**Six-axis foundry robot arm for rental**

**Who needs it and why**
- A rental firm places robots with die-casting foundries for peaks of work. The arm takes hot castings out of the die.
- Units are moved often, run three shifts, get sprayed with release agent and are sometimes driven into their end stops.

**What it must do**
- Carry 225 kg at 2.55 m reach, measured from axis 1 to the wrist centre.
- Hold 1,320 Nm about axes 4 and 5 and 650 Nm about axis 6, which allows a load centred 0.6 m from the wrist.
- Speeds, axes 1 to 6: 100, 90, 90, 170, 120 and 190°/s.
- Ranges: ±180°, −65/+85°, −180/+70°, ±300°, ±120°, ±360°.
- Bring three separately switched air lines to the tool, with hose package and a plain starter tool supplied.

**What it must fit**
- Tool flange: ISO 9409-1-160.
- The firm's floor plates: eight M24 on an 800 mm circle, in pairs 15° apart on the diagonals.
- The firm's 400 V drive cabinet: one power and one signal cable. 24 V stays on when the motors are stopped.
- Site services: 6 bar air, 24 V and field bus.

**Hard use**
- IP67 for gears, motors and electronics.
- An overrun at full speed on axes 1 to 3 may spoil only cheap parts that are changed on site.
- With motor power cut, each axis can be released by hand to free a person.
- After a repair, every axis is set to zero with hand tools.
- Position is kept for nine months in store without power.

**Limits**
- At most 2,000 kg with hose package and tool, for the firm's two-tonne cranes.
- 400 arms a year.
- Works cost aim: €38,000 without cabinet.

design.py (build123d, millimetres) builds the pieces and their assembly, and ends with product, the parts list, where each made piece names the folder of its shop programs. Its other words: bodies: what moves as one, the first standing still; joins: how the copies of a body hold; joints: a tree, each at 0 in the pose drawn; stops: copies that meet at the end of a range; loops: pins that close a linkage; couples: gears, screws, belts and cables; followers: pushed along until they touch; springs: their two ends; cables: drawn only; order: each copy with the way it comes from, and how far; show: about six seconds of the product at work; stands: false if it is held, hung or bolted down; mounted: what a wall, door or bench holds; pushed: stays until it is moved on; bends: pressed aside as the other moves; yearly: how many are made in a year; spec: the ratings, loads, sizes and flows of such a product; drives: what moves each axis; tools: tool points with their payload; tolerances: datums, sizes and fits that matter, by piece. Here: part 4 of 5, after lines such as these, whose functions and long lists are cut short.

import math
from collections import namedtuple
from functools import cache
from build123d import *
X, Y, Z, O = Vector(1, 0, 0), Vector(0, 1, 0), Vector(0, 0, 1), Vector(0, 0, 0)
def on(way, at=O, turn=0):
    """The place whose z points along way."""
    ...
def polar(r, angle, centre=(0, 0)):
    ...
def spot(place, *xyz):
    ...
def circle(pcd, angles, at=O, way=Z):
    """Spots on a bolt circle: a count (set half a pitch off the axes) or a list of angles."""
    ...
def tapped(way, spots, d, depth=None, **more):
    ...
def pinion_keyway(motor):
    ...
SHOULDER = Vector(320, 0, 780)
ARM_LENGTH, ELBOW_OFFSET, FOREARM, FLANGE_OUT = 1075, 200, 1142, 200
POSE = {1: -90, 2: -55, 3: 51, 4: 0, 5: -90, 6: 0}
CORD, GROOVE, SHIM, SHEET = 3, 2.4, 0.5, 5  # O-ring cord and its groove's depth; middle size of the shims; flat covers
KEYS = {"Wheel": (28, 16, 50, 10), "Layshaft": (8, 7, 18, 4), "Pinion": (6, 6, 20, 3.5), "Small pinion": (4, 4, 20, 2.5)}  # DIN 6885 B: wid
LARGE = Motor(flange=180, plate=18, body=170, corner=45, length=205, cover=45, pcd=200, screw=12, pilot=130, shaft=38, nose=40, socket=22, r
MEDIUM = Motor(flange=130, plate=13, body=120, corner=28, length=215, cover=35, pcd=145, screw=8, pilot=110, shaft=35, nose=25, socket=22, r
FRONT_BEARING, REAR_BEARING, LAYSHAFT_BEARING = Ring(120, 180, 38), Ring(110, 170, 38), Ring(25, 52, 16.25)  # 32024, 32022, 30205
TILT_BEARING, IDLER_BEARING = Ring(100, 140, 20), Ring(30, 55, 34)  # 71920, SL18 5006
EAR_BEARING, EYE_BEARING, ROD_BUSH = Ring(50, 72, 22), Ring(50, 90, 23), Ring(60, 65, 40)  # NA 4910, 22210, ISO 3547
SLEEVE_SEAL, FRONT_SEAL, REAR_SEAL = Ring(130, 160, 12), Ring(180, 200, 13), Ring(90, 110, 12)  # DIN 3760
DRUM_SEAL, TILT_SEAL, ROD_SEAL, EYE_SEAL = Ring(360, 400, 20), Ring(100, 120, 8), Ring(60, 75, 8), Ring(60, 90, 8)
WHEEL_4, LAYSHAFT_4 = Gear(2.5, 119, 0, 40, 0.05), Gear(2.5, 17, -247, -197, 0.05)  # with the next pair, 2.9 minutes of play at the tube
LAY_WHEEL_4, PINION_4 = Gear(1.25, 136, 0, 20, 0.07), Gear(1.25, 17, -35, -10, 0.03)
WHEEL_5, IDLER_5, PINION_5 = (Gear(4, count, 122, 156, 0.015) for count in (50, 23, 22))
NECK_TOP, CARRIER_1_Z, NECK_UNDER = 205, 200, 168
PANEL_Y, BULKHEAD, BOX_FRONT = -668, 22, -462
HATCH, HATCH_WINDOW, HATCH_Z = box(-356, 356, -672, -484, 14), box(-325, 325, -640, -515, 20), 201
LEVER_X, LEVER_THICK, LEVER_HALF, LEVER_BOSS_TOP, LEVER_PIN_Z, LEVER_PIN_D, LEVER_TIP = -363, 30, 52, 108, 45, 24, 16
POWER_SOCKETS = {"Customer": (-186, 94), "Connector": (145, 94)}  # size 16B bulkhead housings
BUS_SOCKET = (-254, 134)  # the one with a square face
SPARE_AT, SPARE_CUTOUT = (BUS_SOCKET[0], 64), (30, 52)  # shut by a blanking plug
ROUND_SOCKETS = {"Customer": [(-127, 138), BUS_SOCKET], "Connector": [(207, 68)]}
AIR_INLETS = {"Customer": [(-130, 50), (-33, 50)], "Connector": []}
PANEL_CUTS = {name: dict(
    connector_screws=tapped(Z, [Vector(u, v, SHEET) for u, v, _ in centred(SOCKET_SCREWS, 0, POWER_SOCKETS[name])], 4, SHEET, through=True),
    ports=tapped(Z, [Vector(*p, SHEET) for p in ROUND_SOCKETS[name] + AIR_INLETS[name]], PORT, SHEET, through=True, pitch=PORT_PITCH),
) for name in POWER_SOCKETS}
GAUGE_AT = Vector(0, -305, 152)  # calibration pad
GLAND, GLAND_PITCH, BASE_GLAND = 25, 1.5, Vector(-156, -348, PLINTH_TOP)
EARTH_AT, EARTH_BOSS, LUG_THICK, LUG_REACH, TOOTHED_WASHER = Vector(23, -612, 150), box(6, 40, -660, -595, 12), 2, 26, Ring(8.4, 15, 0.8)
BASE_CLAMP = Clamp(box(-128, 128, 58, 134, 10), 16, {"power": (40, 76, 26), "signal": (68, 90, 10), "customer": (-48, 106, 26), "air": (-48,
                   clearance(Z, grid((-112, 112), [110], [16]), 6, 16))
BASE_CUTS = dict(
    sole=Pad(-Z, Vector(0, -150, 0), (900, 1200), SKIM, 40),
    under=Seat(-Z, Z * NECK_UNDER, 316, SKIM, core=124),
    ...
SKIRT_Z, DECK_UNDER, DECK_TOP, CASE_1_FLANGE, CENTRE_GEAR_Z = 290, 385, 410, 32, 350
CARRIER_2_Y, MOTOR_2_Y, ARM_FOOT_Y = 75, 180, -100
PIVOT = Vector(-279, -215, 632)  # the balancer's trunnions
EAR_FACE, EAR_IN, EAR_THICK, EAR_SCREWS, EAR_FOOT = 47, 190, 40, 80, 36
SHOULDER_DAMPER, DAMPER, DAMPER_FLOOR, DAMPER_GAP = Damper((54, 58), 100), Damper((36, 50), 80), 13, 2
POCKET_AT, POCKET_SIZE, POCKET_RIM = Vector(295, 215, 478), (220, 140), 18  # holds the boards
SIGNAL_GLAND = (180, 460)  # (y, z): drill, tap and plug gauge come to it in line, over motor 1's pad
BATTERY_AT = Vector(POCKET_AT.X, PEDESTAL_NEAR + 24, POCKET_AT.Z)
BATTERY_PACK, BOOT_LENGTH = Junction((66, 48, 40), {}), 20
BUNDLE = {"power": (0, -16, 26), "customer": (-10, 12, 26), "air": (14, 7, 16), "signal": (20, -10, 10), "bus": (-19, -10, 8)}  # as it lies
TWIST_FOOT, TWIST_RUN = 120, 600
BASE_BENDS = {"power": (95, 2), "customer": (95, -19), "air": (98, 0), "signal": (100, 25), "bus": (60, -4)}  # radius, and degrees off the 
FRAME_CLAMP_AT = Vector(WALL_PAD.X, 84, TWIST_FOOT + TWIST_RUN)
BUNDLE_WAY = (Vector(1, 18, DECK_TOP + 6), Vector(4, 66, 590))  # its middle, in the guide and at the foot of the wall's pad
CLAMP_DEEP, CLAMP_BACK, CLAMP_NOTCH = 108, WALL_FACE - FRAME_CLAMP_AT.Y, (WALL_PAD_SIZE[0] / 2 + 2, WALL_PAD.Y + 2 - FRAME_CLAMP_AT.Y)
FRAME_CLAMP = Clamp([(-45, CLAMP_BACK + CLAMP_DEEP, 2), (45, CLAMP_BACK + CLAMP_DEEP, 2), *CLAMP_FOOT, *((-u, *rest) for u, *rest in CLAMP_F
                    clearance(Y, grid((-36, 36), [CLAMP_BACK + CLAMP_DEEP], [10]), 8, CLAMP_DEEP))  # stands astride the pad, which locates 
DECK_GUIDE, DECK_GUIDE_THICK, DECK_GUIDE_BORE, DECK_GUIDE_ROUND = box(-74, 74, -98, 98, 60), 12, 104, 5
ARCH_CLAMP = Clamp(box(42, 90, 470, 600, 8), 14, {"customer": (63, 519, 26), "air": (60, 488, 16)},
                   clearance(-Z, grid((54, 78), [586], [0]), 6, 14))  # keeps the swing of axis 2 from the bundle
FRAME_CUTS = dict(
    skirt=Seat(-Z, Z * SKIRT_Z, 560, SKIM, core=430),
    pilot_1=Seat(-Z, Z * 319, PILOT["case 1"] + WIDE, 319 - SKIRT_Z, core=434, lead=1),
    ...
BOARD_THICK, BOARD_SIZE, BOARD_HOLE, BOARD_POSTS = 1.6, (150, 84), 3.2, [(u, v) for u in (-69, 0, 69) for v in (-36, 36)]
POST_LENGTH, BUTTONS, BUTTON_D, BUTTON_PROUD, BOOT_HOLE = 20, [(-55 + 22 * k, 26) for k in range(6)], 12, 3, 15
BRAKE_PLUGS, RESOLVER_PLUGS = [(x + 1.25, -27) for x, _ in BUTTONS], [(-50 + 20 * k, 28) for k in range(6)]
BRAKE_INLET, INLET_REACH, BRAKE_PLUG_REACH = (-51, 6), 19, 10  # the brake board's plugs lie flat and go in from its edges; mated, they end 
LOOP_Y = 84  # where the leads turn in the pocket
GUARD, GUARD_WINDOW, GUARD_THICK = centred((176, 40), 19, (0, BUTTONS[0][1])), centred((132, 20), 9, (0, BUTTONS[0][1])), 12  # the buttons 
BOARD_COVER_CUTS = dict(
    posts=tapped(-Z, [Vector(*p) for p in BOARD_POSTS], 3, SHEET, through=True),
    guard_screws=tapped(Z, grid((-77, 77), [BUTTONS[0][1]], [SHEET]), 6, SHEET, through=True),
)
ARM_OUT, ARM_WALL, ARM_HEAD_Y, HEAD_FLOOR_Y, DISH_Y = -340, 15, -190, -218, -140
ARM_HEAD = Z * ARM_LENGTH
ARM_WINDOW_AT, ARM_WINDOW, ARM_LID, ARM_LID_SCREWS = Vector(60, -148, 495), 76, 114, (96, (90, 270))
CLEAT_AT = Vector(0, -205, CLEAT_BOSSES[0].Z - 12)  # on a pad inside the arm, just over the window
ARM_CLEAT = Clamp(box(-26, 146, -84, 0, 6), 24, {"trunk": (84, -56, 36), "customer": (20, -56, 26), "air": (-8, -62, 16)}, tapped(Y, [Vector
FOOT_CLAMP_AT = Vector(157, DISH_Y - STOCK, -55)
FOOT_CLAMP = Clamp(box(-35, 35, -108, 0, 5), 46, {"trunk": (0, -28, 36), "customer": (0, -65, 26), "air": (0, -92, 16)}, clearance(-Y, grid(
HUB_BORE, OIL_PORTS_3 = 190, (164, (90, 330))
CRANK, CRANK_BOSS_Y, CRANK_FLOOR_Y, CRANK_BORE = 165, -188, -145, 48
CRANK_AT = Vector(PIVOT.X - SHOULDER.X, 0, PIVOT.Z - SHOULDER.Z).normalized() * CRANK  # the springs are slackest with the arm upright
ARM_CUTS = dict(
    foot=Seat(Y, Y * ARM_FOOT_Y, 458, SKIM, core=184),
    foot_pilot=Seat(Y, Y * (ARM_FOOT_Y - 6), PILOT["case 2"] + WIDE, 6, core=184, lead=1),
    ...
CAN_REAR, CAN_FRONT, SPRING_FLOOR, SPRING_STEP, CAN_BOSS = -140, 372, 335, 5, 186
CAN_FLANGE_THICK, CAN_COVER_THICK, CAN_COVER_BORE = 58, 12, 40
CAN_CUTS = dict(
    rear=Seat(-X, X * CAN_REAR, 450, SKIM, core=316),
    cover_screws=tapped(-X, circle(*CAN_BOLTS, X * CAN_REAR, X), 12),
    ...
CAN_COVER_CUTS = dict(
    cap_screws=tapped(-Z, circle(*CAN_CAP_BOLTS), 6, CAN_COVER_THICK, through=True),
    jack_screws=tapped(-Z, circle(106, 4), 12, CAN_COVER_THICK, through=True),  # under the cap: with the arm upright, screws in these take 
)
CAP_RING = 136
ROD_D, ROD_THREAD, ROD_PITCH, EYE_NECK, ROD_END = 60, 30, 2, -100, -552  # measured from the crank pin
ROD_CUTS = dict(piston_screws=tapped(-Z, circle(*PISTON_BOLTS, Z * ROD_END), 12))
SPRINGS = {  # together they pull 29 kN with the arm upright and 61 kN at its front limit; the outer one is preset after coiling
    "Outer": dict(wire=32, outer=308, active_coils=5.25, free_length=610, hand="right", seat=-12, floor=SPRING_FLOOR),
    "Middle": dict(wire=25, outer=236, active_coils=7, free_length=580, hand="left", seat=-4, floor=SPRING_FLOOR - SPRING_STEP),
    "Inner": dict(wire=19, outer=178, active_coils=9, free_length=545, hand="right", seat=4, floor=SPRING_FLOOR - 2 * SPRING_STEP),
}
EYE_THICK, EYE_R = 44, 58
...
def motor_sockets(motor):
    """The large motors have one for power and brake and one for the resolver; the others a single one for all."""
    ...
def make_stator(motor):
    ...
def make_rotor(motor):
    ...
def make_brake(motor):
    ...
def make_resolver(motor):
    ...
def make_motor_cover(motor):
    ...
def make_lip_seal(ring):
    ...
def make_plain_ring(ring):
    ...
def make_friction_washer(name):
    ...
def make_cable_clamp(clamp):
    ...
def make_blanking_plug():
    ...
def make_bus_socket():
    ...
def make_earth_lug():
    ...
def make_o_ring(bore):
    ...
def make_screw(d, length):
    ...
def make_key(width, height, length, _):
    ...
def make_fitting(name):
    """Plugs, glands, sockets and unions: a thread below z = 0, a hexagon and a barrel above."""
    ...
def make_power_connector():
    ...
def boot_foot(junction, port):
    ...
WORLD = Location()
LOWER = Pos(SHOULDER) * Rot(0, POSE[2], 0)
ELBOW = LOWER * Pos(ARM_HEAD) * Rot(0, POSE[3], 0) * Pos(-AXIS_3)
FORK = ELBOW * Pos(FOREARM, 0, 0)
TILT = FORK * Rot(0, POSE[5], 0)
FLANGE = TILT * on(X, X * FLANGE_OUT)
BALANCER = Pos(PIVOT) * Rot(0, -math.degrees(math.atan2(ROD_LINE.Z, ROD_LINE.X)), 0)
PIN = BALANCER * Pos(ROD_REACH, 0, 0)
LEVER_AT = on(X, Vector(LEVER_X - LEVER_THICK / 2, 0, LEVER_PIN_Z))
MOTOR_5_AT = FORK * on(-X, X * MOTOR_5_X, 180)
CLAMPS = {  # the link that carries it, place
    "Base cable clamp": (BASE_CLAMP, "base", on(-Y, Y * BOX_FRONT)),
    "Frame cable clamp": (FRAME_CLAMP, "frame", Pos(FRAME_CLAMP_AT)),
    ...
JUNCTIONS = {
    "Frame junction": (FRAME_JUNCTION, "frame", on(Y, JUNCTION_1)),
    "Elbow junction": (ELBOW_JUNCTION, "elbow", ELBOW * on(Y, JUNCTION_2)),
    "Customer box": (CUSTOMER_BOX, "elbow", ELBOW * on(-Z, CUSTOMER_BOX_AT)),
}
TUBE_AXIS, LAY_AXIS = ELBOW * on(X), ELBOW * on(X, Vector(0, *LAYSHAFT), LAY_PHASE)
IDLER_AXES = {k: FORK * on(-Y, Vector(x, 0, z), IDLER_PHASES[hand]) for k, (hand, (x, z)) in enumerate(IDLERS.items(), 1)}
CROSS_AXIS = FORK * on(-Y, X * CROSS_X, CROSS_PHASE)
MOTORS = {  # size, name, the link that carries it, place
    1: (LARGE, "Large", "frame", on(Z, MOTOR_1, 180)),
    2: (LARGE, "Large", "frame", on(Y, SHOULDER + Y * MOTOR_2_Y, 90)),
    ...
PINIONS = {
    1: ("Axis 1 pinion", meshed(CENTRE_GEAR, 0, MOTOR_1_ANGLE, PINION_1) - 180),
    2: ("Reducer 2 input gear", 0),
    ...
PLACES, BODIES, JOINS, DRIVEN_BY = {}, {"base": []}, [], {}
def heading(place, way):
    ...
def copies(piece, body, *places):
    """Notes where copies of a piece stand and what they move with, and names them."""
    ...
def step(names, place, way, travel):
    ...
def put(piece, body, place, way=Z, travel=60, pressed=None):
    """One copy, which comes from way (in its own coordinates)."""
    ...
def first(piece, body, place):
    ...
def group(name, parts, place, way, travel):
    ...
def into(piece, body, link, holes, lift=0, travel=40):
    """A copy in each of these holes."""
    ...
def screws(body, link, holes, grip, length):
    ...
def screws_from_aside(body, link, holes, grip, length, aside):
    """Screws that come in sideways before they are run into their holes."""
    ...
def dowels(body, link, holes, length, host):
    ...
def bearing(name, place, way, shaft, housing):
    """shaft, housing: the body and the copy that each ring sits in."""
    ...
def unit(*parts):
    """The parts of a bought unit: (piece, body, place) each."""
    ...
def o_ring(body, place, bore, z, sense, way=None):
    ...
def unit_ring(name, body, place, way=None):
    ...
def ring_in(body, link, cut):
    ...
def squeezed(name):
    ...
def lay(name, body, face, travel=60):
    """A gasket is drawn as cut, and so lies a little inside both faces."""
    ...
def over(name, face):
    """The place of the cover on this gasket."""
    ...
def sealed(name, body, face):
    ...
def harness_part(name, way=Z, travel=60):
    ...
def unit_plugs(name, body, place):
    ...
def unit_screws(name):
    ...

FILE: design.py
def motor(axis, link, holes, travel):
    """A servo motor gets its pinion, keyed and shrunk or pushed in, and its O-ring, and goes onto its pilot with four screws."""
    size, name, body, place = MOTORS[axis]
    rotor, turned_to = f"rotor {axis}", place * Rot(0, 0, PINIONS[axis][1])
    parts = unit(*((f"{name} motor {part}", *((rotor, turned_to) if part == "rotor" else (body, place))) for part in ("stator", "rotor", "brake", "resolver", "cover")))
    DRIVEN_BY[axis] = parts[:2]
    pinion_at = turned_to * Pos(0, 0, -size.nose)
    pinion = [first(PINIONS[axis][0], rotor, pinion_at), put(f"{size.key} key", rotor, pinion_at * on(X, pinion_keyway(size).at))]
    screw = [screws(rotor, turned_to, PINION_SCREW, size.shank - PINION_4.z0, 90)] if axis == 4 else []
    JOINS.append([pinion[0]["put"][0], parts[1], "glue" if size is MEDIUM else "press"])  # oil-proof anaerobic retaining compound fills the push fit, so the key can't fret
    return [*group(f"motor {axis}", [{"put": parts}, *group(f"pinion {axis}", pinion, place, -Z, 50), *screw, o_ring(body, place, size.pilot + 6, 0, 1)], place, Z, travel),
            screws(body, link, holes, size.plate, 35 if size is LARGE else 25),
            *(into(piece, body, place, socket) for piece, socket in motor_sockets(size).items())]


def fit_base():
    bulkhead = on(-Y, Y * PANEL_Y)
    panel_at = over("Panel", bulkhead)
    face = panel_at * Pos(0, 0, SHEET)
    order = [first("Base", "base", WORLD),
             put("Earth lug", "base", on(Z, EARTH_AT, 90), travel=80),
             put("Toothed washer", "base", Pos(EARTH_AT + Z * LUG_THICK), travel=80),
             into("Screw M8x16", "base", WORLD, BASE_CUTS["earth_screw"], LUG_THICK + TOOTHED_WASHER.width, 80),
             {"put": harness_part("Base cable clamp")["put"], "path": [[0, -90, 0], [0, 0, 160]]},
             screws("base", WORLD, BASE_CUTS["clamp_screws"], BASE_CLAMP.thick, 25),
             lay("Panel", "base", bulkhead, 120),
             put("Blank panel", "base", panel_at, travel=120)]
    for name, cuts in PANEL_CUTS.items():
        order += [put(f"{name} panel", "base", panel_at, travel=120),
                  put("Power connector", "base", face * Pos(*POWER_SOCKETS[name])),
                  screws("base", panel_at, cuts["connector_screws"], 5, 10),
                  *(put("Bus socket" if p == BUS_SOCKET else "Signal socket", "base", face * Pos(*p)) for p in ROUND_SOCKETS[name]),
                  *(put("Air union", "base", face * Pos(*p)) for p in AIR_INLETS[name])]
    JOINS.append(["Stop collar-1", "Base-1", "glue"])
    return [*order,
            screws("base", WORLD, BASE_CUTS["panel_screws"], squeezed("Panel") + SHEET, 16),
            put("Blanking plug", "base", face * Pos(*SPARE_AT), pressed="Customer panel-1"),
            put("Calibration cover", "base", Pos(GAUGE_AT)),
            screws("base", WORLD, BASE_CUTS["gauge_screw"], SHEET, 16),
            into("Cable gland", "base", WORLD, BASE_CUTS["gland"]),
            put("Stop lever", "stop lever", LEVER_AT, Y, 120),
            put("Stop pin", "base", on(-X, BASE_CUTS["lever_pin"].spots[0]), Z, 80, "Base-1"),
            put("Stop collar", "base", Pos(LEVER_X, 0, LEVER_BOSS_TOP), travel=240)]


def fit_axis_1():
    reducer = [{"put": unit(("Reducer 1 case", "frame", WORLD), ("Reducer 1 carrier", "base", WORLD), ("Reducer 1 input hub", "centre gear", WORLD))},
               put("Axis 1 centre gear", "centre gear", Pos(0, 0, CENTRE_GEAR_Z)),
               screws("centre gear", WORLD, unit_screws("Reducer 1 input hub"), 13, 25),
               unit_ring("Reducer 1 case", "frame", WORLD),
               unit_ring("Reducer 1 carrier", "base", WORLD),
               put(f"O-ring {SLEEVE_SEAL.bore}", "base", Pos(0, 0, CARRIER_1_Z + (CORD + 1) / 2), -Z, 30, "Reducer 1 carrier-1"),
               unit_plugs("Reducer 1 case", "frame", WORLD)]
    frame = [first("Frame", "frame", WORLD),
             put("Sleeve seal", "frame", on(-Z, FRAME_CUTS["seal"].at), Z, 130, "Frame-1"),
             *group("reducer 1", reducer, WORLD, -Z, 130),
             screws("frame", WORLD, FRAME_CUTS["case_screws"], CASE_1_FLANGE, 50)]
    return [*group("frame", frame, WORLD, Z, 200),
            screws("base", WORLD, unit_screws("Reducer 1 carrier"), CARRIER_1_Z - NECK_UNDER, 60),
            put("Cable sleeve", "base", Pos(0, 0, NECK_UNDER), -Z, 420),
            screws("base", WORLD, BASE_CUTS["sleeve_screws"], 8, 20),
            put("Cable guide", "frame", Pos(0, 0, DECK_TOP), -Y, 220),
            screws("frame", WORLD, FRAME_CUTS["guide_screws"], DECK_GUIDE_THICK, 20),
            harness_part("Arch cable clamp", -Z, 120),
            screws("frame", WORLD, FRAME_CUTS["arch_screws"], ARCH_CLAMP.thick, 25),
            harness_part("Frame cable clamp", Y, 120),
            screws("frame", WORLD, FRAME_CUTS["clamp_screws"], CLAMP_DEEP, 120),
            harness_part("Frame junction"),
            screws("frame", WORLD, FRAME_CUTS["junction_screws"], 5, 16),
            *motor(1, WORLD, FRAME_CUTS["motor_1_screws"], 120),
            into("Oil plug", "frame", WORLD, FRAME_CUTS["oil_1"])]


def dampers(piece, numbers):
    for k in numbers:
        yield into(piece, "lower arm", LOWER, ARM_CUTS[f"damper_{k}"], travel=30)
        yield screws("lower arm", LOWER, ARM_CUTS[f"damper_{k}"], DAMPER_FLOOR, 25)


def fit_axis_2():
    case, carrier = LOWER * on(-Y, Y * CARRIER_2_Y), on(-Y, SHOULDER + Y * CARRIER_2_Y)
    arm = [first("Lower arm", "lower arm", LOWER),
           harness_part("Cable cleat", -Z, 560),
           screws("lower arm", LOWER * Pos(CLEAT_AT), ARM_CLEAT.screws, ARM_CUTS["cleat_screws"].depth, 45),
           put("Arm cover", "lower arm", LOWER * on(Y, ARM_WINDOW_AT)),
           screws("lower arm", LOWER, ARM_CUTS["lid_screws"], SHEET, 16),
           unit_ring("Reducer 2 case", "lower arm", case, -1),
           step(unit(("Reducer 2 case", "lower arm", case), ("Reducer 2 carrier", "frame", carrier)), WORLD, Y, 150),
           screws("lower arm", LOWER, ARM_CUTS["case_screws"], 30, 50),
           unit_ring("Reducer 2 carrier", "frame", carrier),
           dowels("frame", carrier, UNIT_PARTS["Reducer 2 carrier"][1]["dowels"], 22, "Reducer 2 carrier-1"),
           put("Friction washer", "frame", carrier, -Z),
           *dampers("Shoulder damper", (1, 2)),
           *dampers("Damper", (3, 4))]
    return [put("Shoulder seal", "frame", on(Y, FRAME_CUTS["drum_seal"].at - Y * DRUM_SEAL.width), -Z, 60, "Frame-1"),
            {"group": "lower arm", "steps": arm}, {"put": ["@lower arm"], "path": [[0, -140, 0], [600, 0, 600]]},
            screws("frame", WORLD, FRAME_CUTS["carrier_screws"], CARRIER_2_GRIP, 160),
            o_ring("lower arm", LOWER * on(-Y, Y * DISH_Y), HUB_BORE, 0, -1),
            put("Hub cover", "lower arm", LOWER * on(-Y, Y * DISH_Y), travel=230),
            screws("lower arm", LOWER, ARM_CUTS["hub_screws"], 8, 20),
            harness_part("Foot cable clamp", -Y, 200),
            screws("lower arm", LOWER, ARM_CUTS["clamp_screws"], FOOT_CLAMP.screws.depth, 120),
            *motor(2, WORLD, FRAME_CUTS["motor_2_screws"], 300),
            into("Oil plug", "frame", WORLD, FRAME_CUTS["oil_2"])]

def fit_balancer():
    # A press holds the piston against the springs until the eye is on, and the cover's jack screws until the crank pin is in, with the arm upright
    cover_grip = squeezed("Balancer") + CAN_COVER_THICK
    guide_at, cover_at, eye_at = BALANCER * on(X, X * CAN_FRONT), BALANCER * on(X, X * (CAN_REAR - cover_grip)), PIN * on(-Y)
    crank_at = LOWER * on(-Y, CRANK_AT + Y * CRANK_BOSS_Y)
    guide = [first("Rod guide", "balancer", guide_at),
             put("Rod bush", "balancer", guide_at * Pos(0, 0, -140), -Z, 60, "Rod guide-1"),
             put("Rod bush", "balancer", guide_at * Pos(0, 0, -72), Z, 100, "Rod guide-1"),
             put("Rod seal", "balancer", guide_at * Pos(0, 0, -32), Z, 60, "Rod guide-1")]
    rod = [first("Balancer rod", "rod", PIN * on(X)), put("Piston", "rod", PIN * on(X, X * ROD_END), -Z), screws("rod", PIN * on(X), ROD_CUTS["piston_screws"], 22, 40)]
    eye = [first("Rod eye", "rod", eye_at * Pos(0, 0, -EYE_THICK / 2)),
           bearing("Eye bearing", eye_at * Pos(0, 0, -EYE_BEARING.width / 2), Z, ("lower arm", None), ("rod", "Rod eye-1")),
           *(put("Eye seal", "rod", PIN * on(way, way * 13), Z, 30, "Rod eye-1") for way in (-Y, Y)),
           into("Grease nipple", "rod", eye_at * Pos(0, 0, -EYE_THICK / 2), EYE_CUTS["grease"]),
           put("Eye spacer", "lower arm", crank_at, -Z)]
    JOINS.append(["Rod eye-1", "Balancer rod-1", "glue"])  # thread lock, with the eye tight on the rod's shoulder
    can = [first("Balancer housing", "balancer", BALANCER),
           ring_in("balancer", BALANCER, CAN_CUTS["guide_ring"]),
           *group("rod guide", guide, BALANCER, X, 160),
           screws("balancer", BALANCER, CAN_CUTS["guide_screws"], 8, 20),
           *(put(f"{name} spring", "balancer", BALANCER * on(-X, X * sizes["floor"]), travel=500) for name, sizes in SPRINGS.items()),
           *group("rod", rod, BALANCER, -X, 640),
           *group("rod eye", eye, BALANCER, X, 50),
           lay("Balancer", "balancer", BALANCER * on(-X, X * CAN_REAR, 180)),
           put("Balancer cover", "balancer", cover_at, -Z),
           screws("balancer", BALANCER, CAN_CUTS["cover_screws"], cover_grip, 30)]
    for k, way in enumerate((-Y, Y), 1):
        at, ear = on(-way, PIVOT + way * (EAR_IN + EAR_THICK)), f"Bearing ear-{k}"
        can += group(f"ear {k}", [first("Bearing ear", "frame", at),
                                  bearing("Ear bearing", at * Pos(EAR_CUTS["bearing"].at), Z, ("balancer", "Balancer housing-1"), ("frame", ear)),
                                  put("Ear cap", "frame", at * on(-Z), Z, 30, ear)], WORLD, way, 50)
    return [*group("balancer", can, WORLD, -X, 700),
            screws("frame", WORLD, FRAME_CUTS["ear_screws"], EAR_FOOT - 1, 60),
            put("Crank pin", "lower arm", crank_at, Z, 120, "Lower arm-1"),
            screws("lower arm", LOWER, ARM_CUTS["crank_screw"], 61, 80),
            o_ring("balancer", cover_at * on(-Z), CAP_RING, 0, 1, 1),
            put("Balancer cap", "balancer", cover_at * on(-Z)),
            screws("balancer", cover_at, CAN_COVER_CUTS["cap_screws"], 9, 16)]


def fit_elbow():
    case, carrier = ELBOW * on(-Y, AXIS_3 + Y * CASE_3_Y), LOWER * on(-Y, ARM_HEAD + Y * CASE_3_Y)
    cap_at, tube_shaft, housing = ELBOW * on(-X, X * (COVER_REAR - 1)), ("tube", "Tube shaft-1"), ("elbow", "Elbow housing-1")
    layshaft = ("layshaft", "Axis 4 layshaft-1")
    tube = [first("Arm tube", "tube", ELBOW),
            *(ring_in("tube", ELBOW, TUBE_CUTS[name]) for name in ("inner_ring", "outer_ring")),
            put("Tube shaft", "tube", TUBE_AXIS, -Z),
            screws("tube", ELBOW, TUBE_CUTS["shaft_screws"], 25, 40)]
    cluster = [first("Axis 4 layshaft", "layshaft", LAY_AXIS),
               put("Layshaft key", "layshaft", LAY_AXIS * on(X, LAYSHAFT_CUTS["keyway"].at)),
               put("Axis 4 lay wheel", "layshaft", LAY_AXIS * Pos(0, 0, LAYSHAFT_4.z1), pressed=layshaft[1]),
               bearing("Layshaft bearing", LAY_AXIS * Pos(0, 0, LAY_FLOOR), Z, layshaft, housing)]  # its cup comes off, and is pressed into the housing by itself
    cover = [first("Gear cover", "elbow", ELBOW),
             put("Rear tube seal", "elbow", TUBE_AXIS * Pos(0, 0, COVER_REAR), Z, 80, "Gear cover-1"),
             put("Layshaft shim", "elbow", LAY_AXIS * Pos(0, 0, LAY_SHIM_X))]
    gland_at = over("Rear cap", cap_at) * on(Y, CAP_GLAND)
    cap = [first("Rear cap", "elbow", over("Rear cap", cap_at)), put("Split gland", "elbow", gland_at),
           {"put": copies("Gland nut", "elbow", gland_at * on(-Z, Z * -CAP_GLAND_WALL)), "path": [heading(gland_at, Z * -40), heading(cap_at, Z * -90)]}]
    JOINS.append(["Gear cover-1", housing[1], "glue"])  # flange sealant, which parts once the screws are out
    elbow = [first("Elbow housing", "elbow", ELBOW),
             bearing("Front tube bearing", TUBE_AXIS * Pos(0, 0, FRONT_BEARING_X), Z, tube_shaft, housing),
             put("Front tube seal", "elbow", ELBOW * on(-X, X * (NOSE - 2)), -Z, 40, housing[1]),
             *group("tube", tube, ELBOW, X, 560),
             bearing("Rear tube bearing", TUBE_AXIS * Pos(0, 0, REAR_BEARING_X), -Z, tube_shaft, housing),
             put("Wheel spacer", "tube", TUBE_AXIS, -Z, 140),
             {"put": copies("Wheel key", "tube", TUBE_AXIS * on(X, TUBE_SHAFT_CUTS["keyway"].at)), "path": [heading(ELBOW, Y * 20), heading(ELBOW, X * -120)]},
             *group("layshaft", cluster, ELBOW, -X, 150),
             put("Axis 4 wheel", "tube", TUBE_AXIS * Pos(0, 0, WHEEL_4_X), -Z, 100, tube_shaft[1]),
             put("Lock nut", "tube", TUBE_AXIS * Pos(0, 0, WHEEL_4_X - NUT_WIDTH), -Z),
             bearing("Layshaft bearing", LAY_AXIS * Pos(0, 0, LAY_REAR - LAYSHAFT_BEARING.width), -Z, layshaft, ("elbow", "Gear cover-1")),
             dowels("elbow", ELBOW, ELBOW_CUTS["dowels"], 22, housing[1]),
             *group("gear cover", cover, ELBOW, -X, 90),
             screws("elbow", ELBOW, ELBOW_CUTS["cover_screws"], 30, 45),
             into("Oil plug", "elbow", ELBOW, COVER_CUTS["oil_4"]),
             unit_ring("Reducer 3 case", "elbow", case, 1),
             step(unit(("Reducer 3 case", "elbow", case), ("Reducer 3 carrier", "lower arm", carrier)), WORLD, -Y, 180),
             screws("elbow", ELBOW, ELBOW_CUTS["case_screws"], CASE_3_FLANGE, 50),
             unit_ring("Reducer 3 carrier", "lower arm", carrier),
             harness_part("Elbow junction"),
             screws("elbow", ELBOW, ELBOW_CUTS["junction_screws"], 5, 16),
             into("Motor plug", "elbow", JUNCTIONS["Elbow junction"][2], ELBOW_JUNCTION.sockets),
             into("Bus socket", "elbow", JUNCTIONS["Elbow junction"][2], ELBOW_JUNCTION.outlet),
             *motor(3, ELBOW, ELBOW_CUTS["motor_3_screws"], 450),
             *motor(4, ELBOW, ELBOW_CUTS["motor_4_screws"], 100),
             lay("Rear cap", "elbow", cap_at),
             *group("rear cap", cap, cap_at, Z, 60),
             screws("elbow", ELBOW, COVER_CUTS["cap_screws"], squeezed("Rear cap") + CAP_GRIP, 25)]
    return [*group("upper arm", elbow, WORLD, Y, 200),
            screws("lower arm", carrier, unit_screws("Reducer 3 carrier"), 24, 40),
            unit_plugs("Reducer 3 carrier", "lower arm", carrier)]


def idlers():
    for (k, place), (x, z) in zip(IDLER_AXES.items(), IDLER_BORES):
        gear = first("Axis 5 idler", f"idler {k}", place)
        rings = bearing("Idler bearing", place * Pos(0, 0, IDLER_5.z0), Z, ("tube", None), (f"idler {k}", gear["put"][0]))
        yield from group(f"idler {k}", [gear, rings], FORK, -Y, 60)
        yield put("Idler pin", "tube", FORK * on(-Y, Vector(x, 0, z)), Z, 80)
        JOINS.extend([f"Idler pin-{k}", other, "glue"] for other in ("Wrist fork-1", rings["put"][0]))


def fit_wrist():
    fork, reducer_at, gearbox_at = ("tube", "Wrist fork-1"), TILT * on(X, X * CASE_6_X), FORK * on(-Y, Vector(CROSS_X, CARTRIDGE_Y, 0))
    carrier_at, lid_at = CROSS_AXIS * Pos(0, 0, -CARTRIDGE_Y), FORK * on(-Y, Y * -GEAR_5_FACE)
    gearbox = unit(("Gearbox 5 case", "tube", gearbox_at), ("Gearbox 5 bevel pinion", "rotor 5", FORK * on(-X, X * CROSS_X)),
                   ("Gearbox 5 bevel wheel", "bevel wheel", gearbox_at), ("Gearbox 5 planet carrier", "cross shaft", carrier_at))
    wrist = [first("Wrist fork", "tube", FORK),
             *(put("Tilt seal", "tube", FORK * on(way, way * (CHEEK_IN + 0.5)), Z, 90, fork[1]) for way in (-Y, Y)),
             unit_ring("Gearbox 5 case", "tube", gearbox_at, -1),
             step(gearbox, FORK, Y, 300),
             screws("tube", FORK, FORK_CUTS["cartridge_screws"], 13, 25),
             unit_plugs("Gearbox 5 case", "tube", gearbox_at),
             put("Axis 5 pinion", "cross shaft", CROSS_AXIS, pressed=gearbox[-1]),
             *motor(5, FORK, FORK_CUTS["motor_5_screws"], 270),
             into("Clamp post", "tube", MOTOR_5_AT, CLAMP_POSTS),
             harness_part("Wrist cable clamp"),
             screws("tube", MOTOR_5_AT, CLAMP_POSTS, CLAMP_POST + WRIST_CLAMP.thick, 30)]
    reducer = [{"put": unit(("Reducer 6 carrier", "flange", reducer_at), ("Reducer 6 case", "tilt", reducer_at))},
               dowels("flange", reducer_at, UNIT_PARTS["Reducer 6 carrier"][1]["dowels"], 16, "Reducer 6 carrier-1")]
    hand = [first("Tilt housing", "tilt", TILT),
            unit_ring("Reducer 6 case", "tilt", reducer_at, 1),
            *group("reducer 6", reducer, TILT, X, 60),
            screws("tilt", TILT, TILT_CUTS["case_screws"], CASE_6_FLANGE, 35),
            *motor(6, TILT, TILT_CUTS["motor_6_screws"], 200)]
    rings = [bearing("Tilt bearing", FORK * on(way, way * BEARING_5_Y), -Z, ("tilt", shaft), ("tube", None)) for way, shaft in ((-Y, "Axis 5 wheel-1"), (Y, "Support shaft-1"))]
    JOINS.extend([pair["put"][1], fork[1], "glue"] for pair in rings)  # retaining compound keeps the outer rings from creeping
    wheel = [first("Axis 5 wheel", "tilt", TILT * on(-Y)), rings[0]]
    support = [first("Support shaft", "tilt", TILT * on(Y)), put("Tilt shim", "tilt", TILT * on(Y, Y * (BEARING_5_Y + TILT_BEARING.width)), -Z), rings[1]]
    wrist += [*group("axis 6 unit", hand, FORK, X, 240),
              dowels("tilt", TILT, TILT_CUTS["dowels"], 22, "Tilt housing-1"),
              put("Tilt friction washer", "tilt", TILT * on(-Y, Y * -DRIVE_FLOOR), travel=100),
              *group("axis 5 wheel", wheel, FORK, -Y, 100),
              screws("tilt", TILT, TILT_CUTS["wheel_screws"], WHEEL_5_FLOOR - DRIVE_FLOOR, 70),
              put("End cap", "tilt", TILT * on(-Y, Y * (END_CAP.width - WHEEL_5.z1)), Z, 30, "Axis 5 wheel-1"),
              *group("support shaft", support, FORK, Y, 60),
              screws("tilt", TILT, TILT_CUTS["support_screws"], 128 - HUB_5_Y, 60),
              put("Wrist grommet", "tilt", TILT * on(Y, Y * 94), pressed="Support shaft-1"),
              *idlers(),
              dowels("tube", FORK, FORK_CUTS["gear_dowels"], 22, fork[1]),
              put("Wrist gear cover", "tube", lid_at),
              screws("tube", FORK, FORK_CUTS["gear_screws"], 5, 16),
              into("Oil plug", "tube", lid_at, WRIST_LID_CUTS["oil_5"]),
              *sealed("Wrist cable cover", "tube", FORK * on(Y, Y * CABLE_FACE)),
              screws("tube", FORK, FORK_CUTS["cable_screws"], squeezed("Wrist cable cover") + 14, 25),
              unit_ring("Reducer 6 carrier", "flange", reducer_at),
              unit_plugs("Reducer 6 carrier", "flange", reducer_at),
              put("Disc friction washer", "flange", reducer_at * Pos(0, 0, CARRIER_6_FACE)),
              put("Turning disc", "flange", TILT * on(X)),
              screws("flange", reducer_at, unit_screws("Reducer 6 carrier"), 11 + SHIM, 30),
              ring_in("tube", FORK, FORK_CUTS["tube_ring"]),
              dowels("tube", FORK, FORK_CUTS["dowel"], 22, fork[1])]
    JOINS.append(["Wrist gear cover-1", fork[1], "glue"])  # flange sealant, as on the gear cover of axis 4
    # Both leads are plugged into their motors and clamped on the bench. Their tails are drawn back through the tube shaft as the wrist comes in, and are plugged in outside.
    return [*group("wrist", wrist, ELBOW, X, 180),
            *(screws_from_aside("tube", FORK, joint._replace(spots=[p for p in joint.spots if p.dot(way) > 0]), 22, 40, way * 160) for joint in [FORK_CUTS["tube_screws"]] for way in (Y, -Y)),
            *sealed("Tube cover", "tube", ELBOW * on(-Y, TUBE_LID_AT)),
            screws("tube", ELBOW, TUBE_CUTS["lid_screws"], squeezed("Tube cover") + SHEET, 16),
            put("Calibration cover", "tube", ELBOW * on(-Y, TUBE_GAUGE_AT)),
            screws("tube", ELBOW, TUBE_CUTS["gauge_screw"], SHEET, 16)]


def fit_electrics():
    cover_at = over("Board cover", on(Y, POCKET_AT))
    brake_at, lower_at = (cover_at * Pos(0, 0, -k * (POST_LENGTH + BOARD_THICK)) for k in (1, 2))
    posts = BOARD_COVER_CUTS["posts"]
    buttons = copies("Brake button", "frame", *(brake_at * Pos(*p, BOARD_THICK) for p in BUTTONS))
    JOINS.extend([button, "Brake release board-1", "solder"] for button in buttons)
    boards = [first("Board cover", "frame", cover_at),
              *(put("Button boot", "frame", cover_at * Pos(*p), -Z, 20, "Board cover-1") for p in BUTTONS),
              put("Button guard", "frame", cover_at * Pos(0, 0, SHEET)),
              screws("frame", cover_at, BOARD_COVER_CUTS["guard_screws"], GUARD_THICK, 20),
              into("Board spacer", "frame", cover_at, posts),  # set in thread sealant
              *group("brake release unit", [first("Brake release board", "frame", brake_at), step(buttons, brake_at, Z, 20)], cover_at, -Z, 50),
              into("Board spacer", "frame", brake_at, posts),
              put("Measurement board", "frame", lower_at * on(-Z, Z * BOARD_THICK)),
              screws("frame", lower_at, posts, 0, 8)]
    return [into("Cable gland", "frame", WORLD, FRAME_CUTS["glands"]),
            put("Battery pack", "frame", on(Y, BATTERY_AT), travel=240),
            screws("frame", WORLD, FRAME_CUTS["battery_screws"], 5, 16),
            lay("Board cover", "frame", on(Y, POCKET_AT)),
            *group("boards", boards, WORLD, Y, 80),
            screws("frame", WORLD, FRAME_CUTS["pocket_screws"], squeezed("Board cover") + SHEET, 16),
            *sealed("Base cover", "base", Pos(0, 0, HATCH_Z)),
            screws("base", WORLD, BASE_CUTS["hatch_screws"], squeezed("Base cover") + SHEET, 16)]


def fit_hose_package():
    rail = ELBOW * on(X, Vector(0, RAIL_Y, RAIL_Z))
    blocks, holders = [rail * Pos(0, 0, x) for x in RAIL_BLOCK_XS], [rail * Pos(0, 0, x) for x in CLAMP_XS]
    gate_at = ELBOW * on(-Y, Y * GUIDE_PLATE_Y)
    table = [first("Valve table", "elbow", ELBOW),
             *(put("Table leg", "elbow", ELBOW * Pos(x, 0, 0), -Z) for x in BRACKET_XS),
             screws("elbow", ELBOW, TABLE_CUTS["leg_screws"], LEG_THICK, 20),
             put("Hose guide", "elbow", ELBOW, -Z),
             screws("elbow", ELBOW, TABLE_CUTS["guide_screws"], GUIDE_PLATE_THICK, 16),
             put("Edge guard", "elbow", ELBOW, -Y),
             put("Guide gate", "elbow", gate_at),
             screws("elbow", gate_at, GATE_CUTS["screws"]._replace(way=-Z), 2 * GUIDE_PLATE_THICK, 10),
             harness_part("Table cable clamp", -Y),
             screws("elbow", CLAMPS["Table cable clamp"][2], TABLE_CLAMP.screws, TABLE_THICK, 25),
             harness_part("Customer box", travel=120),
             screws("elbow", ELBOW, TABLE_CUTS["box_screws"], 5, 16),
             put("Valve island", "elbow", ELBOW * Pos(VALVE_AT)),
             screws("elbow", ELBOW, TABLE_CUTS["valve_screws"], 5, 16)]
    JOINS.append(["Edge guard-1", "Hose guide-1", "glue"])
    boom = [first("Hose rail", "elbow", rail * Pos(0, 0, RAIL_X[0]))]
    for block, holder in zip(blocks, holders):
        boom += [put("Rail block", "elbow", block, travel=620), into("Set screw", "elbow", block, RAIL_BLOCK_CUTS["set_screw"], 0.5),
                 put("Hose holder", "elbow", holder, travel=560), into("Set screw", "elbow", holder, HOSE_CLAMP_CUTS["set_screw"], 0.5),
                 screws("elbow", holder, HOSE_CLAMP_CUTS["latch_screw"], 0, 16)]
    table += [*group("rail", boom, ELBOW, Z, 160), *(screws("elbow", block, RAIL_BLOCK_CUTS["screws"], TABLE_THICK, 30) for block in blocks)]
    bars = [ELBOW * Pos(x, 0, BRACKET_SCREW_Z) for x in BRACKET_XS]
    return [*(put("Cross bar", "elbow", bar) for bar in bars),
            screws("elbow", ELBOW, ELBOW_CUTS["bracket_screws"], CROSS_BAR[1], 35),
            *group("hose package", table, ELBOW, Z, 120),
            *(screws("elbow", bar, CROSS_BAR_CUTS[name], LEG_THICK, 20) for bar in bars for name in ("near", "far"))]


def fit_tool():
    disc_at, stub_at = TILT * on(X), FLANGE * Rot(0, 0, STUB_TURN) * on(-Y, Vector(0, STUB_THICK / 2, TOOL_TOP + TOOL_PLATE_THICK))
    stub = [first("Tool plate", "flange", FLANGE * Pos(0, 0, TOOL_TOP)), put("Tool stub", "flange", stub_at, Y), screws("flange", stub_at, STUB_CUTS["screws"], TOOL_PLATE_THICK, 35)]
    return [dowels("flange", disc_at, DISC_CUTS["pin"], 28, "Turning disc-1"),
            put("Tool adapter", "flange", FLANGE),
            put("Tool body", "flange", FLANGE),
            screws("flange", FLANGE, tapped(Z, circle(*TOOL_BOLTS), 12), 63, 80),
            *group("stub", stub, FLANGE, Z, 60),
            screws("flange", FLANGE, TOOL_BODY_CUTS["plate_screws"], TOOL_PLATE_THICK, 25),
            *(put("Air elbow", "flange", FLANGE * Rot(0, 0, a) * on(X, Vector(TOOL_PORT_R, 0, TOOL_PORT_Z)), travel=40) for a in TOOL_PORTS),
            into("Tube saddle", "flange", FLANGE, TOOL_BODY_CUTS[f"port_{TOOL_SADDLE}"])]


ORDER = [*fit_base(), *fit_axis_1(), *fit_axis_2(), *fit_elbow(), *fit_wrist(), *fit_balancer(), *fit_electrics(), *fit_hose_package(), *fit_tool()]

# ================================================================ cables and hoses
LINKS = {"base": WORLD, "frame": WORLD, "lower arm": LOWER, "elbow": ELBOW, "tube": FORK, "tilt": TILT, "flange": FLANGE}


def via(body, *points):
    """Points of a cable's way, in the coordinates of the link that holds them; a fourth value fixes the direction there."""
    return [(body, spot(LINKS[body], *p[:3]), Vector(heading(LINKS[body], p[3])) if len(p) > 3 else None) for p in points]


def cable(d, finish, *stretches):
    way, through = sum(stretches, []), []
    for k, (body, p, direction) in enumerate(way):
        chords = [(b[1] - a[1]).normalized() for a, b in zip(way[max(k - 1, 0):k + 1], way[max(k - 1, 0) + 1:k + 2])]
        through.append([body, [round(v, 1) for v in p], [round(v, 3) for v in (sum(chords, O) if direction is None else direction).normalized()]])
    return {"d": d, "finish": finish, "through": through}


def plug(axis, piece="Motor plug"):
    size, _, body, place = MOTORS[axis]
    socket = motor_sockets(size)[piece]
    return [(body, spot(place, socket.spots[0] + socket.way * FITTINGS[piece][-1]), Vector(heading(place, -socket.way)))]


def boot(name, port, sense=1):
    """Where a cable leaves a junction; with sense -1, where it arrives."""
    junction, body, place = JUNCTIONS[name]
    way = junction.ports[port][0]
    return [(body, spot(place, boot_foot(junction, port) + way * BOOT_LENGTH), Vector(heading(place, way * sense)))]


def wrist_lead(k, axis, *onward):
    """From its plug on the elbow junction under the housing to the rear cap, through the tube shaft and its coil to the clamp on motor 5, and on to its motor."""
    lead, place, x = f"motor {axis}", JUNCTIONS["Elbow junction"][2], COVER_REAR - 1 - squeezed("Rear cap") - CAP_GLAND.Z
    (u, _, d), y = WRIST_CLAMP.cables[lead], CAP_GLAND_HOLES[lead]
    start, (ahead, further, climb) = 180 * (u > 0) - COIL_END, COIL_EXIT
    turns = [(COIL_X + COIL_PITCH * a / 360, *polar(COIL_R, start + a), Vector(COIL_PITCH / math.tau, *polar(COIL_R, start + a + 90))) for a in range(0, 360 * COIL_TURNS + 1, 45)]
    turns.append((turns[-1][0] + ahead, *polar((COIL_R + abs(u)) / 2, start + further), Vector(climb, abs(u) - COIL_R, COIL_R).rotate(Axis.X, start + further)))
    return cable(d, BLACK, [("elbow", spot(place, ELBOW_JUNCTION.sockets.spots[k] + Y * FITTINGS["Motor plug"][-1]), Vector(heading(place, Y)))],
                 via("elbow", (122 + 26 * k, 116 + y, -200), (90, 60 + y, -345), (-70, 20 + y, -420), (-155, 10 + y, -330), (-196, y, -250), (-272, y, -214),
                     (x, y, -CAP_GLAND.Y - FITTINGS["Split gland"][6], Z), (x, y, -56, Z), (x + 56, y, 0, X)),
                 via("tube", *((along - FOREARM, *rest) for along, *rest in [(60, y, 0, X), *((COIL_X - back, *polar(r, start - a)) for back, r, a in COIL_ENTRY), *turns])),
                 clamped("Wrist cable clamp", lead, -1), *onward, plug(axis))


def service_loop(start, turn, arrival):
    """Down into the board pocket and up again: the slack that lets the cover and its boards lift 120 while they are plugged."""
    (x0, z0), (x1, z1) = turn, arrival
    return [(*start, X), (x0, start[1] - (x0 - start[0]), z0, -Y), (x0, LOOP_Y, z0, -Y), ((x0 + x1) / 2, LOOP_Y - min(math.dist(turn, arrival) / 2, 40), (z0 + z1) / 2), (x1, LOOP_Y, z1, Y)]


def clamped(name, lead, sense=1):
    """Straight through a clamp."""
    clamp, body, place = CLAMPS[name]
    return [(body, spot(place, *clamp.cables[lead][:2], z), Vector(heading(place, Z * sense))) for z in (0, clamp.thick)[::sense]]

def in_bundle(lead, middle):
    """Where a lead lies in the bundle at this point of its middle line: the turn of axis 1 from its zero is spread over the whole run."""
    return middle + Vector(*BUNDLE[lead][:2]).rotate(Axis.Z, -POSE[1] * (FRAME_CLAMP_AT.Z - middle.Z) / TWIST_RUN)


def up_axis_1(x0, z0, lead):
    """From the panel through the base's clamp, in a slack bow to the foot of the axis, and up through sleeve and guide to the frame's clamp."""
    foot, (r, splay) = in_bundle(lead, Z * TWIST_FOOT), BASE_BENDS[lead]
    bend = [(*(foot + (Y.rotate(Axis.X, -a) - Y).rotate(Axis.Z, splay) * r), Z.rotate(Axis.X, -a).rotate(Axis.Z, splay)) for a in (90, 60, 30, 0)]
    return (via("base", (x0, PANEL_Y + 12, z0, Y)) + clamped("Base cable clamp", lead, -1) + via("base", *bend)
            + via("frame", *(tuple(in_bundle(lead, middle)) for middle in BUNDLE_WAY)) + clamped("Frame cable clamp", lead))


def over_wall(lead, *angles):
    """Points of the bow in which three leads, tied side by side, turn down again over the frame's clamp."""
    return via("frame", *((*(BOW_AT + BOW_LEADS[lead] + X.rotate(Axis.Y, -a) * BOW_R), Z.rotate(Axis.Y, -a)) for a in angles))


def up_lower_arm(lead, drop):
    """Under the balancer's rod, in a loop round the hub to the clamp at the arm's foot, and up inside the arm through its cleat."""
    x, y = ARM_CLEAT.cables[lead][0], FOOT_CLAMP_AT.Y + FOOT_CLAMP.cables[lead][1]
    return (via("frame", (195, -190 - drop, 516), (330, -265 - drop, 545)) + via("lower arm", (55, y - 45, -205)) + clamped("Foot cable clamp", lead)
            + via("lower arm", (80 + x / 2, y / 2 - 130, 280)) + clamped("Cable cleat", lead) + via("lower arm", (x - 40, -280, 800)))


def tie(body, at, way, d):
    """A cable tie round a bundle that runs along way."""
    place = Location(Plane(origin=at, z_dir=way))
    return cable(4, "black plastic", via(body, *((*spot(place, *polar(d / 2 + 2, a)), Vector(heading(place, Vector(*polar(1, a + 90))))) for a in range(0, 361, 90))))


def bow_tie():
    """The cable tie round the three leads at the top of their bow."""
    laps = (("power", 90), ("power", 180), ("power", 270), ("customer", 270), ("air", 300), ("air", 0), ("air", 60), ("customer", 90), ("power", 90))
    tops = {lead: BOW_AT + Vector(0, by.Y, by.Z + BOW_R) for lead, by in BOW_LEADS.items()}
    return cable(4, "black plastic", via("frame", *((*(tops[lead] + Y.rotate(Axis.X, a) * (BUNDLE[lead][2] / 2 + 2)), Z.rotate(Axis.X, a)) for lead, a in laps)))


def air_elbow(angle):
    return via("flange", (*polar(TOOL_PORT_R + ELBOW_REACH, angle), TOOL_PORT_Z - 16, Z))


def coil(centre, wide, high, turns, start, drift):
    """Points round a hanging coil on the near side of the shoulder."""
    x, y, z = centre
    return [(x + (wide + drift * math.sin(k * 0.6)) * math.cos(a), y - 1.1 * k, z + (high + drift * math.cos(k * 0.45) * (math.sin(a) < 0.5)) * math.sin(a))
            for k in range(round(turns * 8) + 1) for a in [math.radians(start + 45 * k)]]


BLACK, GREY, RED, PALE, ORANGE_LEAD = "black rubber", "#3a403e rubber", "#b5302a rubber", "#cfc49c plastic", "#e0701e rubber"
HOSE_Y, HOSE_Z = RAIL_Y + HOSE_AT[0], RAIL_Z + HOSE_AT[1]
BOW_AT, BOW_R = Vector(-83, 68, 797), 88
BOW_LEADS = {"power": O, "customer": Vector(-9, 28, -3), "air": Vector(2, 49, -5)}  # the last two lie behind the first
HOSE_END = Vector(-195, -37, -33)  # its taped end goes with the tool, and its hanging loop is the slack for axes 4 to 6
# Rails, all from the cabinet, which holds the six drives, the contactors and the two-channel stop circuit:
#   motor power  3 x 400 V from each drive: Power connector-2, trunk, motor plugs. Rated and, for under a second, peak:
#                22 and 60 A on axes 1 to 3 (three contacts a phase), 11 and 25 A on 4 and 5, 4 and 10 A on 6 (one each); 36 contacts in all
#   brakes       24 V, 6 A, never cut, for the buttons; a release line, cut with the contactors, that lifts all six; their return (3 contacts):
#                Power connector-2, brake lines, brake release board, and back to the motor plugs. The 40th contact has the thermistors, in series
#   measurement  24 V, 0.2 A, never cut, and RS-422: Signal socket-2 to the measurement board; 7.2 V from the battery pack keeps the turn counts
#   customer     24 V, 2 A and 6 bar air: Power connector-1 to the customer box and on to the valve island, and Air union-1 to the island
#   field bus    Signal socket-1 to the frame junction, a screened pair in the upper trunk, and Bus socket-2 on the elbow junction for the tool
# The main harness comes ready made: its cores run uncut from the base's connectors to the plugs, and only part company in the two potted junctions.
# It is laid in from the frame toward both ends; every clamp, gland and guide on its way opens. The leads of motors 5 and 6 have a plug at each end, and are renewed alone.
# Motors 1 to 3 have a lead for phases, earth and brake, and one for thermistor and three screened resolver pairs; 4 to 6 have all in one.
# The two coils on the shoulder are loose supply leads, stowed for transport and taken down before work
CABLES = [
    cable(6, "#8fb320 plastic", via("base", (POWER_SOCKETS["Connector"][0], PANEL_Y + 12, 126, Y), (112, EARTH_AT.Y - 2, 146), (*EARTH_AT + Vector(LUG_REACH, 0, 4.2), -X))),  # earth lead
    cable(26, "#1c2630 rubber", up_axis_1(*POWER_SOCKETS["Connector"], "power"), over_wall("power", 0, 45, 90), via("frame", (-136, 67, 868), (-169, 61, 823)), boot("Frame junction", "power", -1)),  # power trunk
    cable(10, BLACK, up_axis_1(*ROUND_SOCKETS["Connector"][0], "signal"), via("frame", (32, 90, 773), (45, 125, 776), (60, 164, 724), (72, 178, 630), (79, 179, 507), (150, *SIGNAL_GLAND, X), (195, *SIGNAL_GLAND, X))),  # signal lead
    cable(5, GREY, via("frame", *service_loop((195, *SIGNAL_GLAND), (214, 457), (254, 446)), (240, 173, 450, Y))),  # its cores
    cable(14, BLACK, boot("Frame junction", "resolvers"), via("frame", (-56, 90, 508), (9, 120, 471), (85, 142, 471), (150, 148, 478, X), (195, 148, 478, X))),  # resolver lines
    *(cable(4, GREY, via("frame", *service_loop((195, 148, 478), (216, 488 - 4.5 * k), (u, v)), (u, 173, v, Y)))
      for k, (x, y) in enumerate(RESOLVER_PLUGS) for u, v in [(POCKET_AT.X + x, POCKET_AT.Z + y)]),
    cable(12, BLACK, boot("Frame junction", "brakes"), via("frame", (-53, 70, 521), (6, 114, 493), (91, 143, 507), (150, 148, 513, X), (195, 148, 513, X))),  # brake lines
    cable(5, RED, via("frame", *service_loop((195, 148, 513), (222, 504), (209, 466)), (209, 185, POCKET_AT.Z - BRAKE_INLET[1], Y),
                      (POCKET_AT.X + BRAKE_INLET[0] - INLET_REACH, 202, POCKET_AT.Z - BRAKE_INLET[1], X))),  # brake supply
    *(cable(3, GREY, via("frame", *service_loop((195, 148, 513), (224 - 3.2 * k, 516), (u, 525)), (u, 190, 525, Y), (u, 200, v, -Z)))
      for k, (x, y) in enumerate(BRAKE_PLUGS) for u, v in [(POCKET_AT.X + x, POCKET_AT.Z - y + BRAKE_PLUG_REACH)]),
    cable(5, RED, via("frame", (275, 33, 462, Y), (275, 120, 446, Y), (294, 139, 446), (313, 120, 446, -Y), (313, 70, 446, -Y), (332, 51, 448), (352, 70, 450, Y), (352, 173, 450, Y))),  # battery lead
    cable(16, ORANGE_LEAD, boot("Frame junction", "motor 1"), via("frame", (-197, 205, 575), (-332, 221, 574), (-329, 238, 674)), plug(1, "Power plug")),
    cable(9, BLACK, boot("Frame junction", "resolver 1"), via("frame", (-196, 160, 652)), plug(1)),
    cable(16, ORANGE_LEAD, boot("Frame junction", "motor 2"), via("frame", (-185, 140, 510), (-160, 310, 490), (-20, 360, 490), (200, 400, 510), (310, 402, 560)), plug(2, "Power plug")),
    cable(9, BLACK, boot("Frame junction", "resolver 2"), via("frame", (-162, 140, 525), (-145, 300, 508), (-20, 350, 508), (200, 398, 534)), plug(2)),
    cable(36, GREY, boot("Frame junction", "trunk"), via("frame", (-80, 31, 506), (-9, -66, 450), (111, -112, 458)), up_lower_arm("trunk", -30),
          via("lower arm", (31, -277, 931), (16, -324, 1096), (106, -359, 1185)), via("elbow", (69, -318, 72), (191, -250, 143), (276, -133, 159)), clamped("Table cable clamp", "trunk", -1),
          via("elbow", (212, 117, 168)), boot("Elbow junction", "trunk", -1)),  # upper trunk
    cable(16, ORANGE_LEAD, boot("Elbow junction", "motor 3"), via("elbow", (195, 184, -140)), plug(3, "Power plug")),
    cable(9, BLACK, boot("Elbow junction", "resolver 3"), via("elbow", (185, 152, -330), (139, 150, -530), (60, 150, -557), (-31, 150, -511), (-45, 160, -420), (60, 195, -350), (165, 207, -282)), plug(3)),
    cable(14, ORANGE_LEAD, boot("Elbow junction", "motor 4"), via("elbow", (285, 225, 10), (220, 290, -22)), plug(4)),
    wrist_lead(0, 5),
    wrist_lead(1, 6, via("tube", (-558, 67, 0, X), (-490, 68, 0, X), (-425, 90, 0), (-360, 136, 0), (CROSS_X, 138, 0), (-42, 148, 0, X)), via("tilt", (0, 112, 0, -Y))),
    cable(26, GREY, up_axis_1(*POWER_SOCKETS["Customer"], "customer"), over_wall("customer", 0, 45, 90, 135, 180), via("frame", (-156, 105, 703), (-82, 112, 610), (9, 115, 552), (48, 83, 528)),
          clamped("Arch cable clamp", "customer"), via("frame", (82, -57, 523), (137, -156, 521)), up_lower_arm("customer", 10), via("lower arm", (-49, -280, 935), (-46, -305, 1052), (41, -321, 1167)),
          via("elbow", (35, -319, -16), (125, -246, 38), (235, -191, 104), (266, -110, 133, Y)), clamped("Table cable clamp", "customer", -1), via("elbow", (219, 70, 145)), boot("Customer box", "customer", -1)),  # customer cable
    cable(9, BLACK, boot("Customer box", "valves"), via("elbow", (-4, 152, 216, Z), (-4, 105, 258, -Y), (-4, 57, 258, -Y))),  # valve lead
    cable(16, RED, up_axis_1(*AIR_INLETS["Customer"][0], "air"), via("frame", (13, 109, 802)), over_wall("air", 45, 90, 135, 180), via("frame", (-152, 129, 703), (-97, 122, 581), (-1, 116, 522), (44, 82, 496)),
          clamped("Arch cable clamp", "air"), via("frame", (73, -69, 488), (118, -165, 473)), up_lower_arm("air", 36), via("lower arm", (-78, -296, 940), (-34, -332, 1050), (58, -373, 1142)),
          via("elbow", (63, -339, -25), (140, -270, 55), (250, -196, 124), (296, -110, 133, Y)), clamped("Table cable clamp", "air", -1), via("elbow", (308, 112, 137), (288, 167, 224), (204, 96, 274), (94, 5, 265, -X))),  # air hose
    cable(HOSE_D, GREY, via("elbow", (-120, 57, 268, Y), (-205, 135, 235), (-285, 80, 200), (-292, -20, 196), (-235, -100, 218), (-145, HOSE_Y - 8, 246), (0, HOSE_Y, 279), (CLAMP_XS[0], HOSE_Y, HOSE_Z, X),
                            (CLAMP_XS[1] + CLAMP_THICK, HOSE_Y, HOSE_Z, X), (728, -140, 195), (742, -200, 30), (724, -220, -160), (736, -240, -332), (813, -260, -461), (925, -270, -505)),
          via("elbow", (1038, -260, -457), (1120, -240, -311)), via("flange", (*HOSE_END - Vector(20, -2, 150),), (*HOSE_END, Z))),  # hose package
    *(cable(12, PALE, via("flange", (*HOSE_END + Vector(dx, 0, -7), Z), (-172 + dx, -66, 48 + dz), (-118, -12, TOOL_PORT_Z + dz, Y), (-118, 12, TOOL_PORT_Z + dz, Y), *rest), air_elbow(angle))  # tool tubes, all gripped by the saddle
      for dx, dz, rest, angle in ((13, -13, [(-96, 72, 40), (-42, 118, 22)], TOOL_PORTS[1]),
                                  (0, 0, [(-96, 78, 62), (-20, 134, 40), (70, 108, 26), (110, 45, 24)], TOOL_PORTS[0]),
                                  (-13, 13, [(-100, 84, 80), (-20, 146, 62), (90, 116, 48), (142, 10, 40), (112, -80, 28), (45, -114, 24)], TOOL_PORTS[2]))),
    *(cable(9, finish, via("elbow", (x, 22, 337, Z), (x + lean, 10, top - 28), (x + lean - 55, 15, top), (-70, 40, 385 + k * 4), (-162 + k * 9, 66, 345), (-134 + k * 9, 62, 285)))
      for k, (x, lean, top, finish) in enumerate(((77, 85, 430, "#d8c23a plastic"), (50, 75, 466, "#d8c23a plastic"), (23, 50, 440, PALE), (-4, 30, 412, PALE)))),  # valve tubes
    cable(19, RED, via("base", (AIR_INLETS["Customer"][1][0], PANEL_Y - 35, 50, -Y), (25, -785, 22), (72, -795, 70), (87, -785, 200), (119, -650, 305)),
          via("frame", (213, -490, 410), (381, -400, 520), *coil((345, -372, 872), 200, 252, 2.4, -25, 16), (387, -400, 767), (320, -328, 780, Y))),  # coiled air hose
    cable(8, PALE, up_axis_1(*ROUND_SOCKETS["Customer"][0], "bus"), via("frame", (-24, 73, 762), (-47, 72, 770), (-71, 71, 757)), boot("Frame junction", "bus", -1)),  # customer signals
    cable(9, PALE, via("base", (BUS_SOCKET[0], PANEL_Y + 9, BUS_SOCKET[1], Y), (-205, -530, 70), (-162, -420, 35, Y), (*BASE_GLAND - Z * 26, Z), (*BASE_GLAND + Z * 40, Z)),
          via("frame", (-88, -430, 266), (65, -478, 356), (127, -484, 463), *coil((182, -486, 635), 74, 166, 4.6, 180, 12),
                                                       *coil((290, -440, 765), 125, 116, 3.2, 160, 10), (320, -332, 780, Y))),  # coiled signal lead
    bow_tie(),
    tie("elbow", (341, -105, TABLE_Z - 19), Y, 30),  # a spare tie under the table
    tie("elbow", (925, -270, -505), X, HOSE_D),
    tie("elbow", (1120, -240, -311), Vector(0.3, 0.1, 1), HOSE_D),
]

if __name__ == "__main__":
    assembly = Compound(children=[
        PLACES["Base"][0] * make_base(),  # Base-1
        PLACES["Earth lug"][0] * make_earth_lug(),  # Earth lug-1
        PLACES["Toothed washer"][0] * make_plain_ring(TOOTHED_WASHER),  # Toothed washer-1
        PLACES["Screw M8x16"][0] * make_screw(8, 16),  # Screw M8x16-1
        PLACES["Panel gasket"][0] * make_panel_gasket(),  # Panel gasket-1
        PLACES["Blank panel"][0] * make_blank_panel(),  # Blank panel-1
        PLACES["Customer panel"][0] * make_customer_panel(),  # Customer panel-1
        PLACES["Blanking plug"][0] * make_blanking_plug(),  # Blanking plug-1
        *(PLACES["Power connector"] * make_power_connector()),  # Power connector
        *(PLACES["Screw M4x10, thread lock"] * make_screw(4, 10)),  # Screw M4x10, thread lock
        *(PLACES["Signal socket"] * make_fitting("Signal socket")),  # Signal socket
        *(PLACES["Bus socket"] * make_bus_socket()),  # Bus socket
        *(PLACES["Air union"] * make_fitting("Air union")),  # Air union
        PLACES["Connector panel"][0] * make_connector_panel(),  # Connector panel-1
        *(PLACES["Screw M6x16, thread lock"] * make_screw(6, 16)),  # Screw M6x16, thread lock
        *(PLACES["Calibration cover"] * make_calibration_cover()),  # Calibration cover
        PLACES["Stop lever"][0] * make_stop_lever(),  # Stop lever-1
        PLACES["Stop pin"][0] * make_stop_pin(),  # Stop pin-1
        PLACES["Stop collar"][0] * make_stop_collar(),  # Stop collar-1
        PLACES["Reducer 1 case"][0] * make_unit_part("Reducer 1 case"),  # Reducer 1 case-1
        PLACES["Reducer 1 carrier"][0] * make_unit_part("Reducer 1 carrier"),  # Reducer 1 carrier-1
        PLACES["Reducer 1 input hub"][0] * make_unit_part("Reducer 1 input hub"),  # Reducer 1 input hub-1
        PLACES["Axis 1 centre gear"][0] * make_axis_1_centre_gear(),  # Axis 1 centre gear-1
        *(PLACES["Screw M8x25, thread lock"] * make_screw(8, 25)),  # Screw M8x25, thread lock
        PLACES["O-ring 450"][0] * make_o_ring(450),  # O-ring 450-1
        PLACES["O-ring 315"][0] * make_o_ring(315),  # O-ring 315-1
        *(PLACES["O-ring 130"] * make_o_ring(130)),  # O-ring 130
        *(PLACES["Oil plug"] * make_fitting("Oil plug")),  # Oil plug
        PLACES["Frame"][0] * make_frame(),  # Frame-1
        PLACES["Sleeve seal"][0] * make_lip_seal(SLEEVE_SEAL),  # Sleeve seal-1
        *(PLACES["Screw M12x50, thread lock"] * make_screw(12, 50)),  # Screw M12x50, thread lock
        *(PLACES["Screw M16x60, thread lock"] * make_screw(16, 60)),  # Screw M16x60, thread lock
        PLACES["Cable sleeve"][0] * make_cable_sleeve(),  # Cable sleeve-1
        *(PLACES["Screw M8x20, thread lock"] * make_screw(8, 20)),  # Screw M8x20, thread lock
        *(PLACES["Large motor stator"] * make_stator(LARGE)),  # Large motor stator
        *(PLACES["Large motor rotor"] * make_rotor(LARGE)),  # Large motor rotor
        *(PLACES["Large motor brake"] * make_brake(LARGE)),  # Large motor brake
        *(PLACES["Large motor resolver"] * make_resolver(LARGE)),  # Large motor resolver
        *(PLACES["Large motor cover"] * make_motor_cover(LARGE)),  # Large motor cover
        PLACES["Axis 1 pinion"][0] * make_axis_1_pinion(),  # Axis 1 pinion-1
        *(PLACES["Pinion key"] * make_key(*KEYS["Pinion"])),  # Pinion key
        *(PLACES["O-ring 136"] * make_o_ring(136)),  # O-ring 136
        *(PLACES["Screw M12x35, thread lock"] * make_screw(12, 35)),  # Screw M12x35, thread lock
        *(PLACES["Motor plug"] * make_fitting("Motor plug")),  # Motor plug
        *(PLACES["Power plug"] * make_fitting("Power plug")),  # Power plug
        PLACES["Lower arm"][0] * make_lower_arm(),  # Lower arm-1
        PLACES["Base cable clamp"][0] * make_cable_clamp(BASE_CLAMP),  # Base cable clamp-1
        PLACES["Cable guide"][0] * make_cable_guide(),  # Cable guide-1
        PLACES["Arch cable clamp"][0] * make_cable_clamp(ARCH_CLAMP),  # Arch cable clamp-1
        PLACES["Frame cable clamp"][0] * make_cable_clamp(FRAME_CLAMP),  # Frame cable clamp-1
        PLACES["Foot cable clamp"][0] * make_cable_clamp(FOOT_CLAMP),  # Foot cable clamp-1
        PLACES["Cable cleat"][0] * make_cable_clamp(ARM_CLEAT),  # Cable cleat-1
        PLACES["Table cable clamp"][0] * make_cable_clamp(TABLE_CLAMP),  # Table cable clamp-1
        *(PLACES["Screw M8x120, thread lock"] * make_screw(8, 120)),  # Screw M8x120, thread lock
        PLACES["Arm cover"][0] * make_arm_cover(),  # Arm cover-1
        PLACES["O-ring 355"][0] * make_o_ring(355),  # O-ring 355-1
        PLACES["Reducer 2 case"][0] * make_unit_part("Reducer 2 case"),  # Reducer 2 case-1
        PLACES["Reducer 2 carrier"][0] * make_unit_part("Reducer 2 carrier"),  # Reducer 2 carrier-1
        PLACES["Friction washer"][0] * make_friction_washer("Friction washer"),  # Friction washer-1
        PLACES["O-ring 186"][0] * make_o_ring(186),  # O-ring 186-1
        *(PLACES["Shoulder damper"] * make_shoulder_damper()),  # Shoulder damper
        *(PLACES["Damper"] * make_damper()),  # Damper
        PLACES["Shoulder seal"][0] * make_lip_seal(DRUM_SEAL),  # Shoulder seal-1
        *(PLACES["Screw M16x160, thread lock"] * make_screw(16, 160)),  # Screw M16x160, thread lock
        PLACES["O-ring 190"][0] * make_o_ring(190),  # O-ring 190-1
        PLACES["Hub cover"][0] * make_hub_cover(),  # Hub cover-1
        PLACES["Reducer 2 input gear"][0] * make_input_gear(LARGE, 48, 237),  # Reducer 2 input gear-1
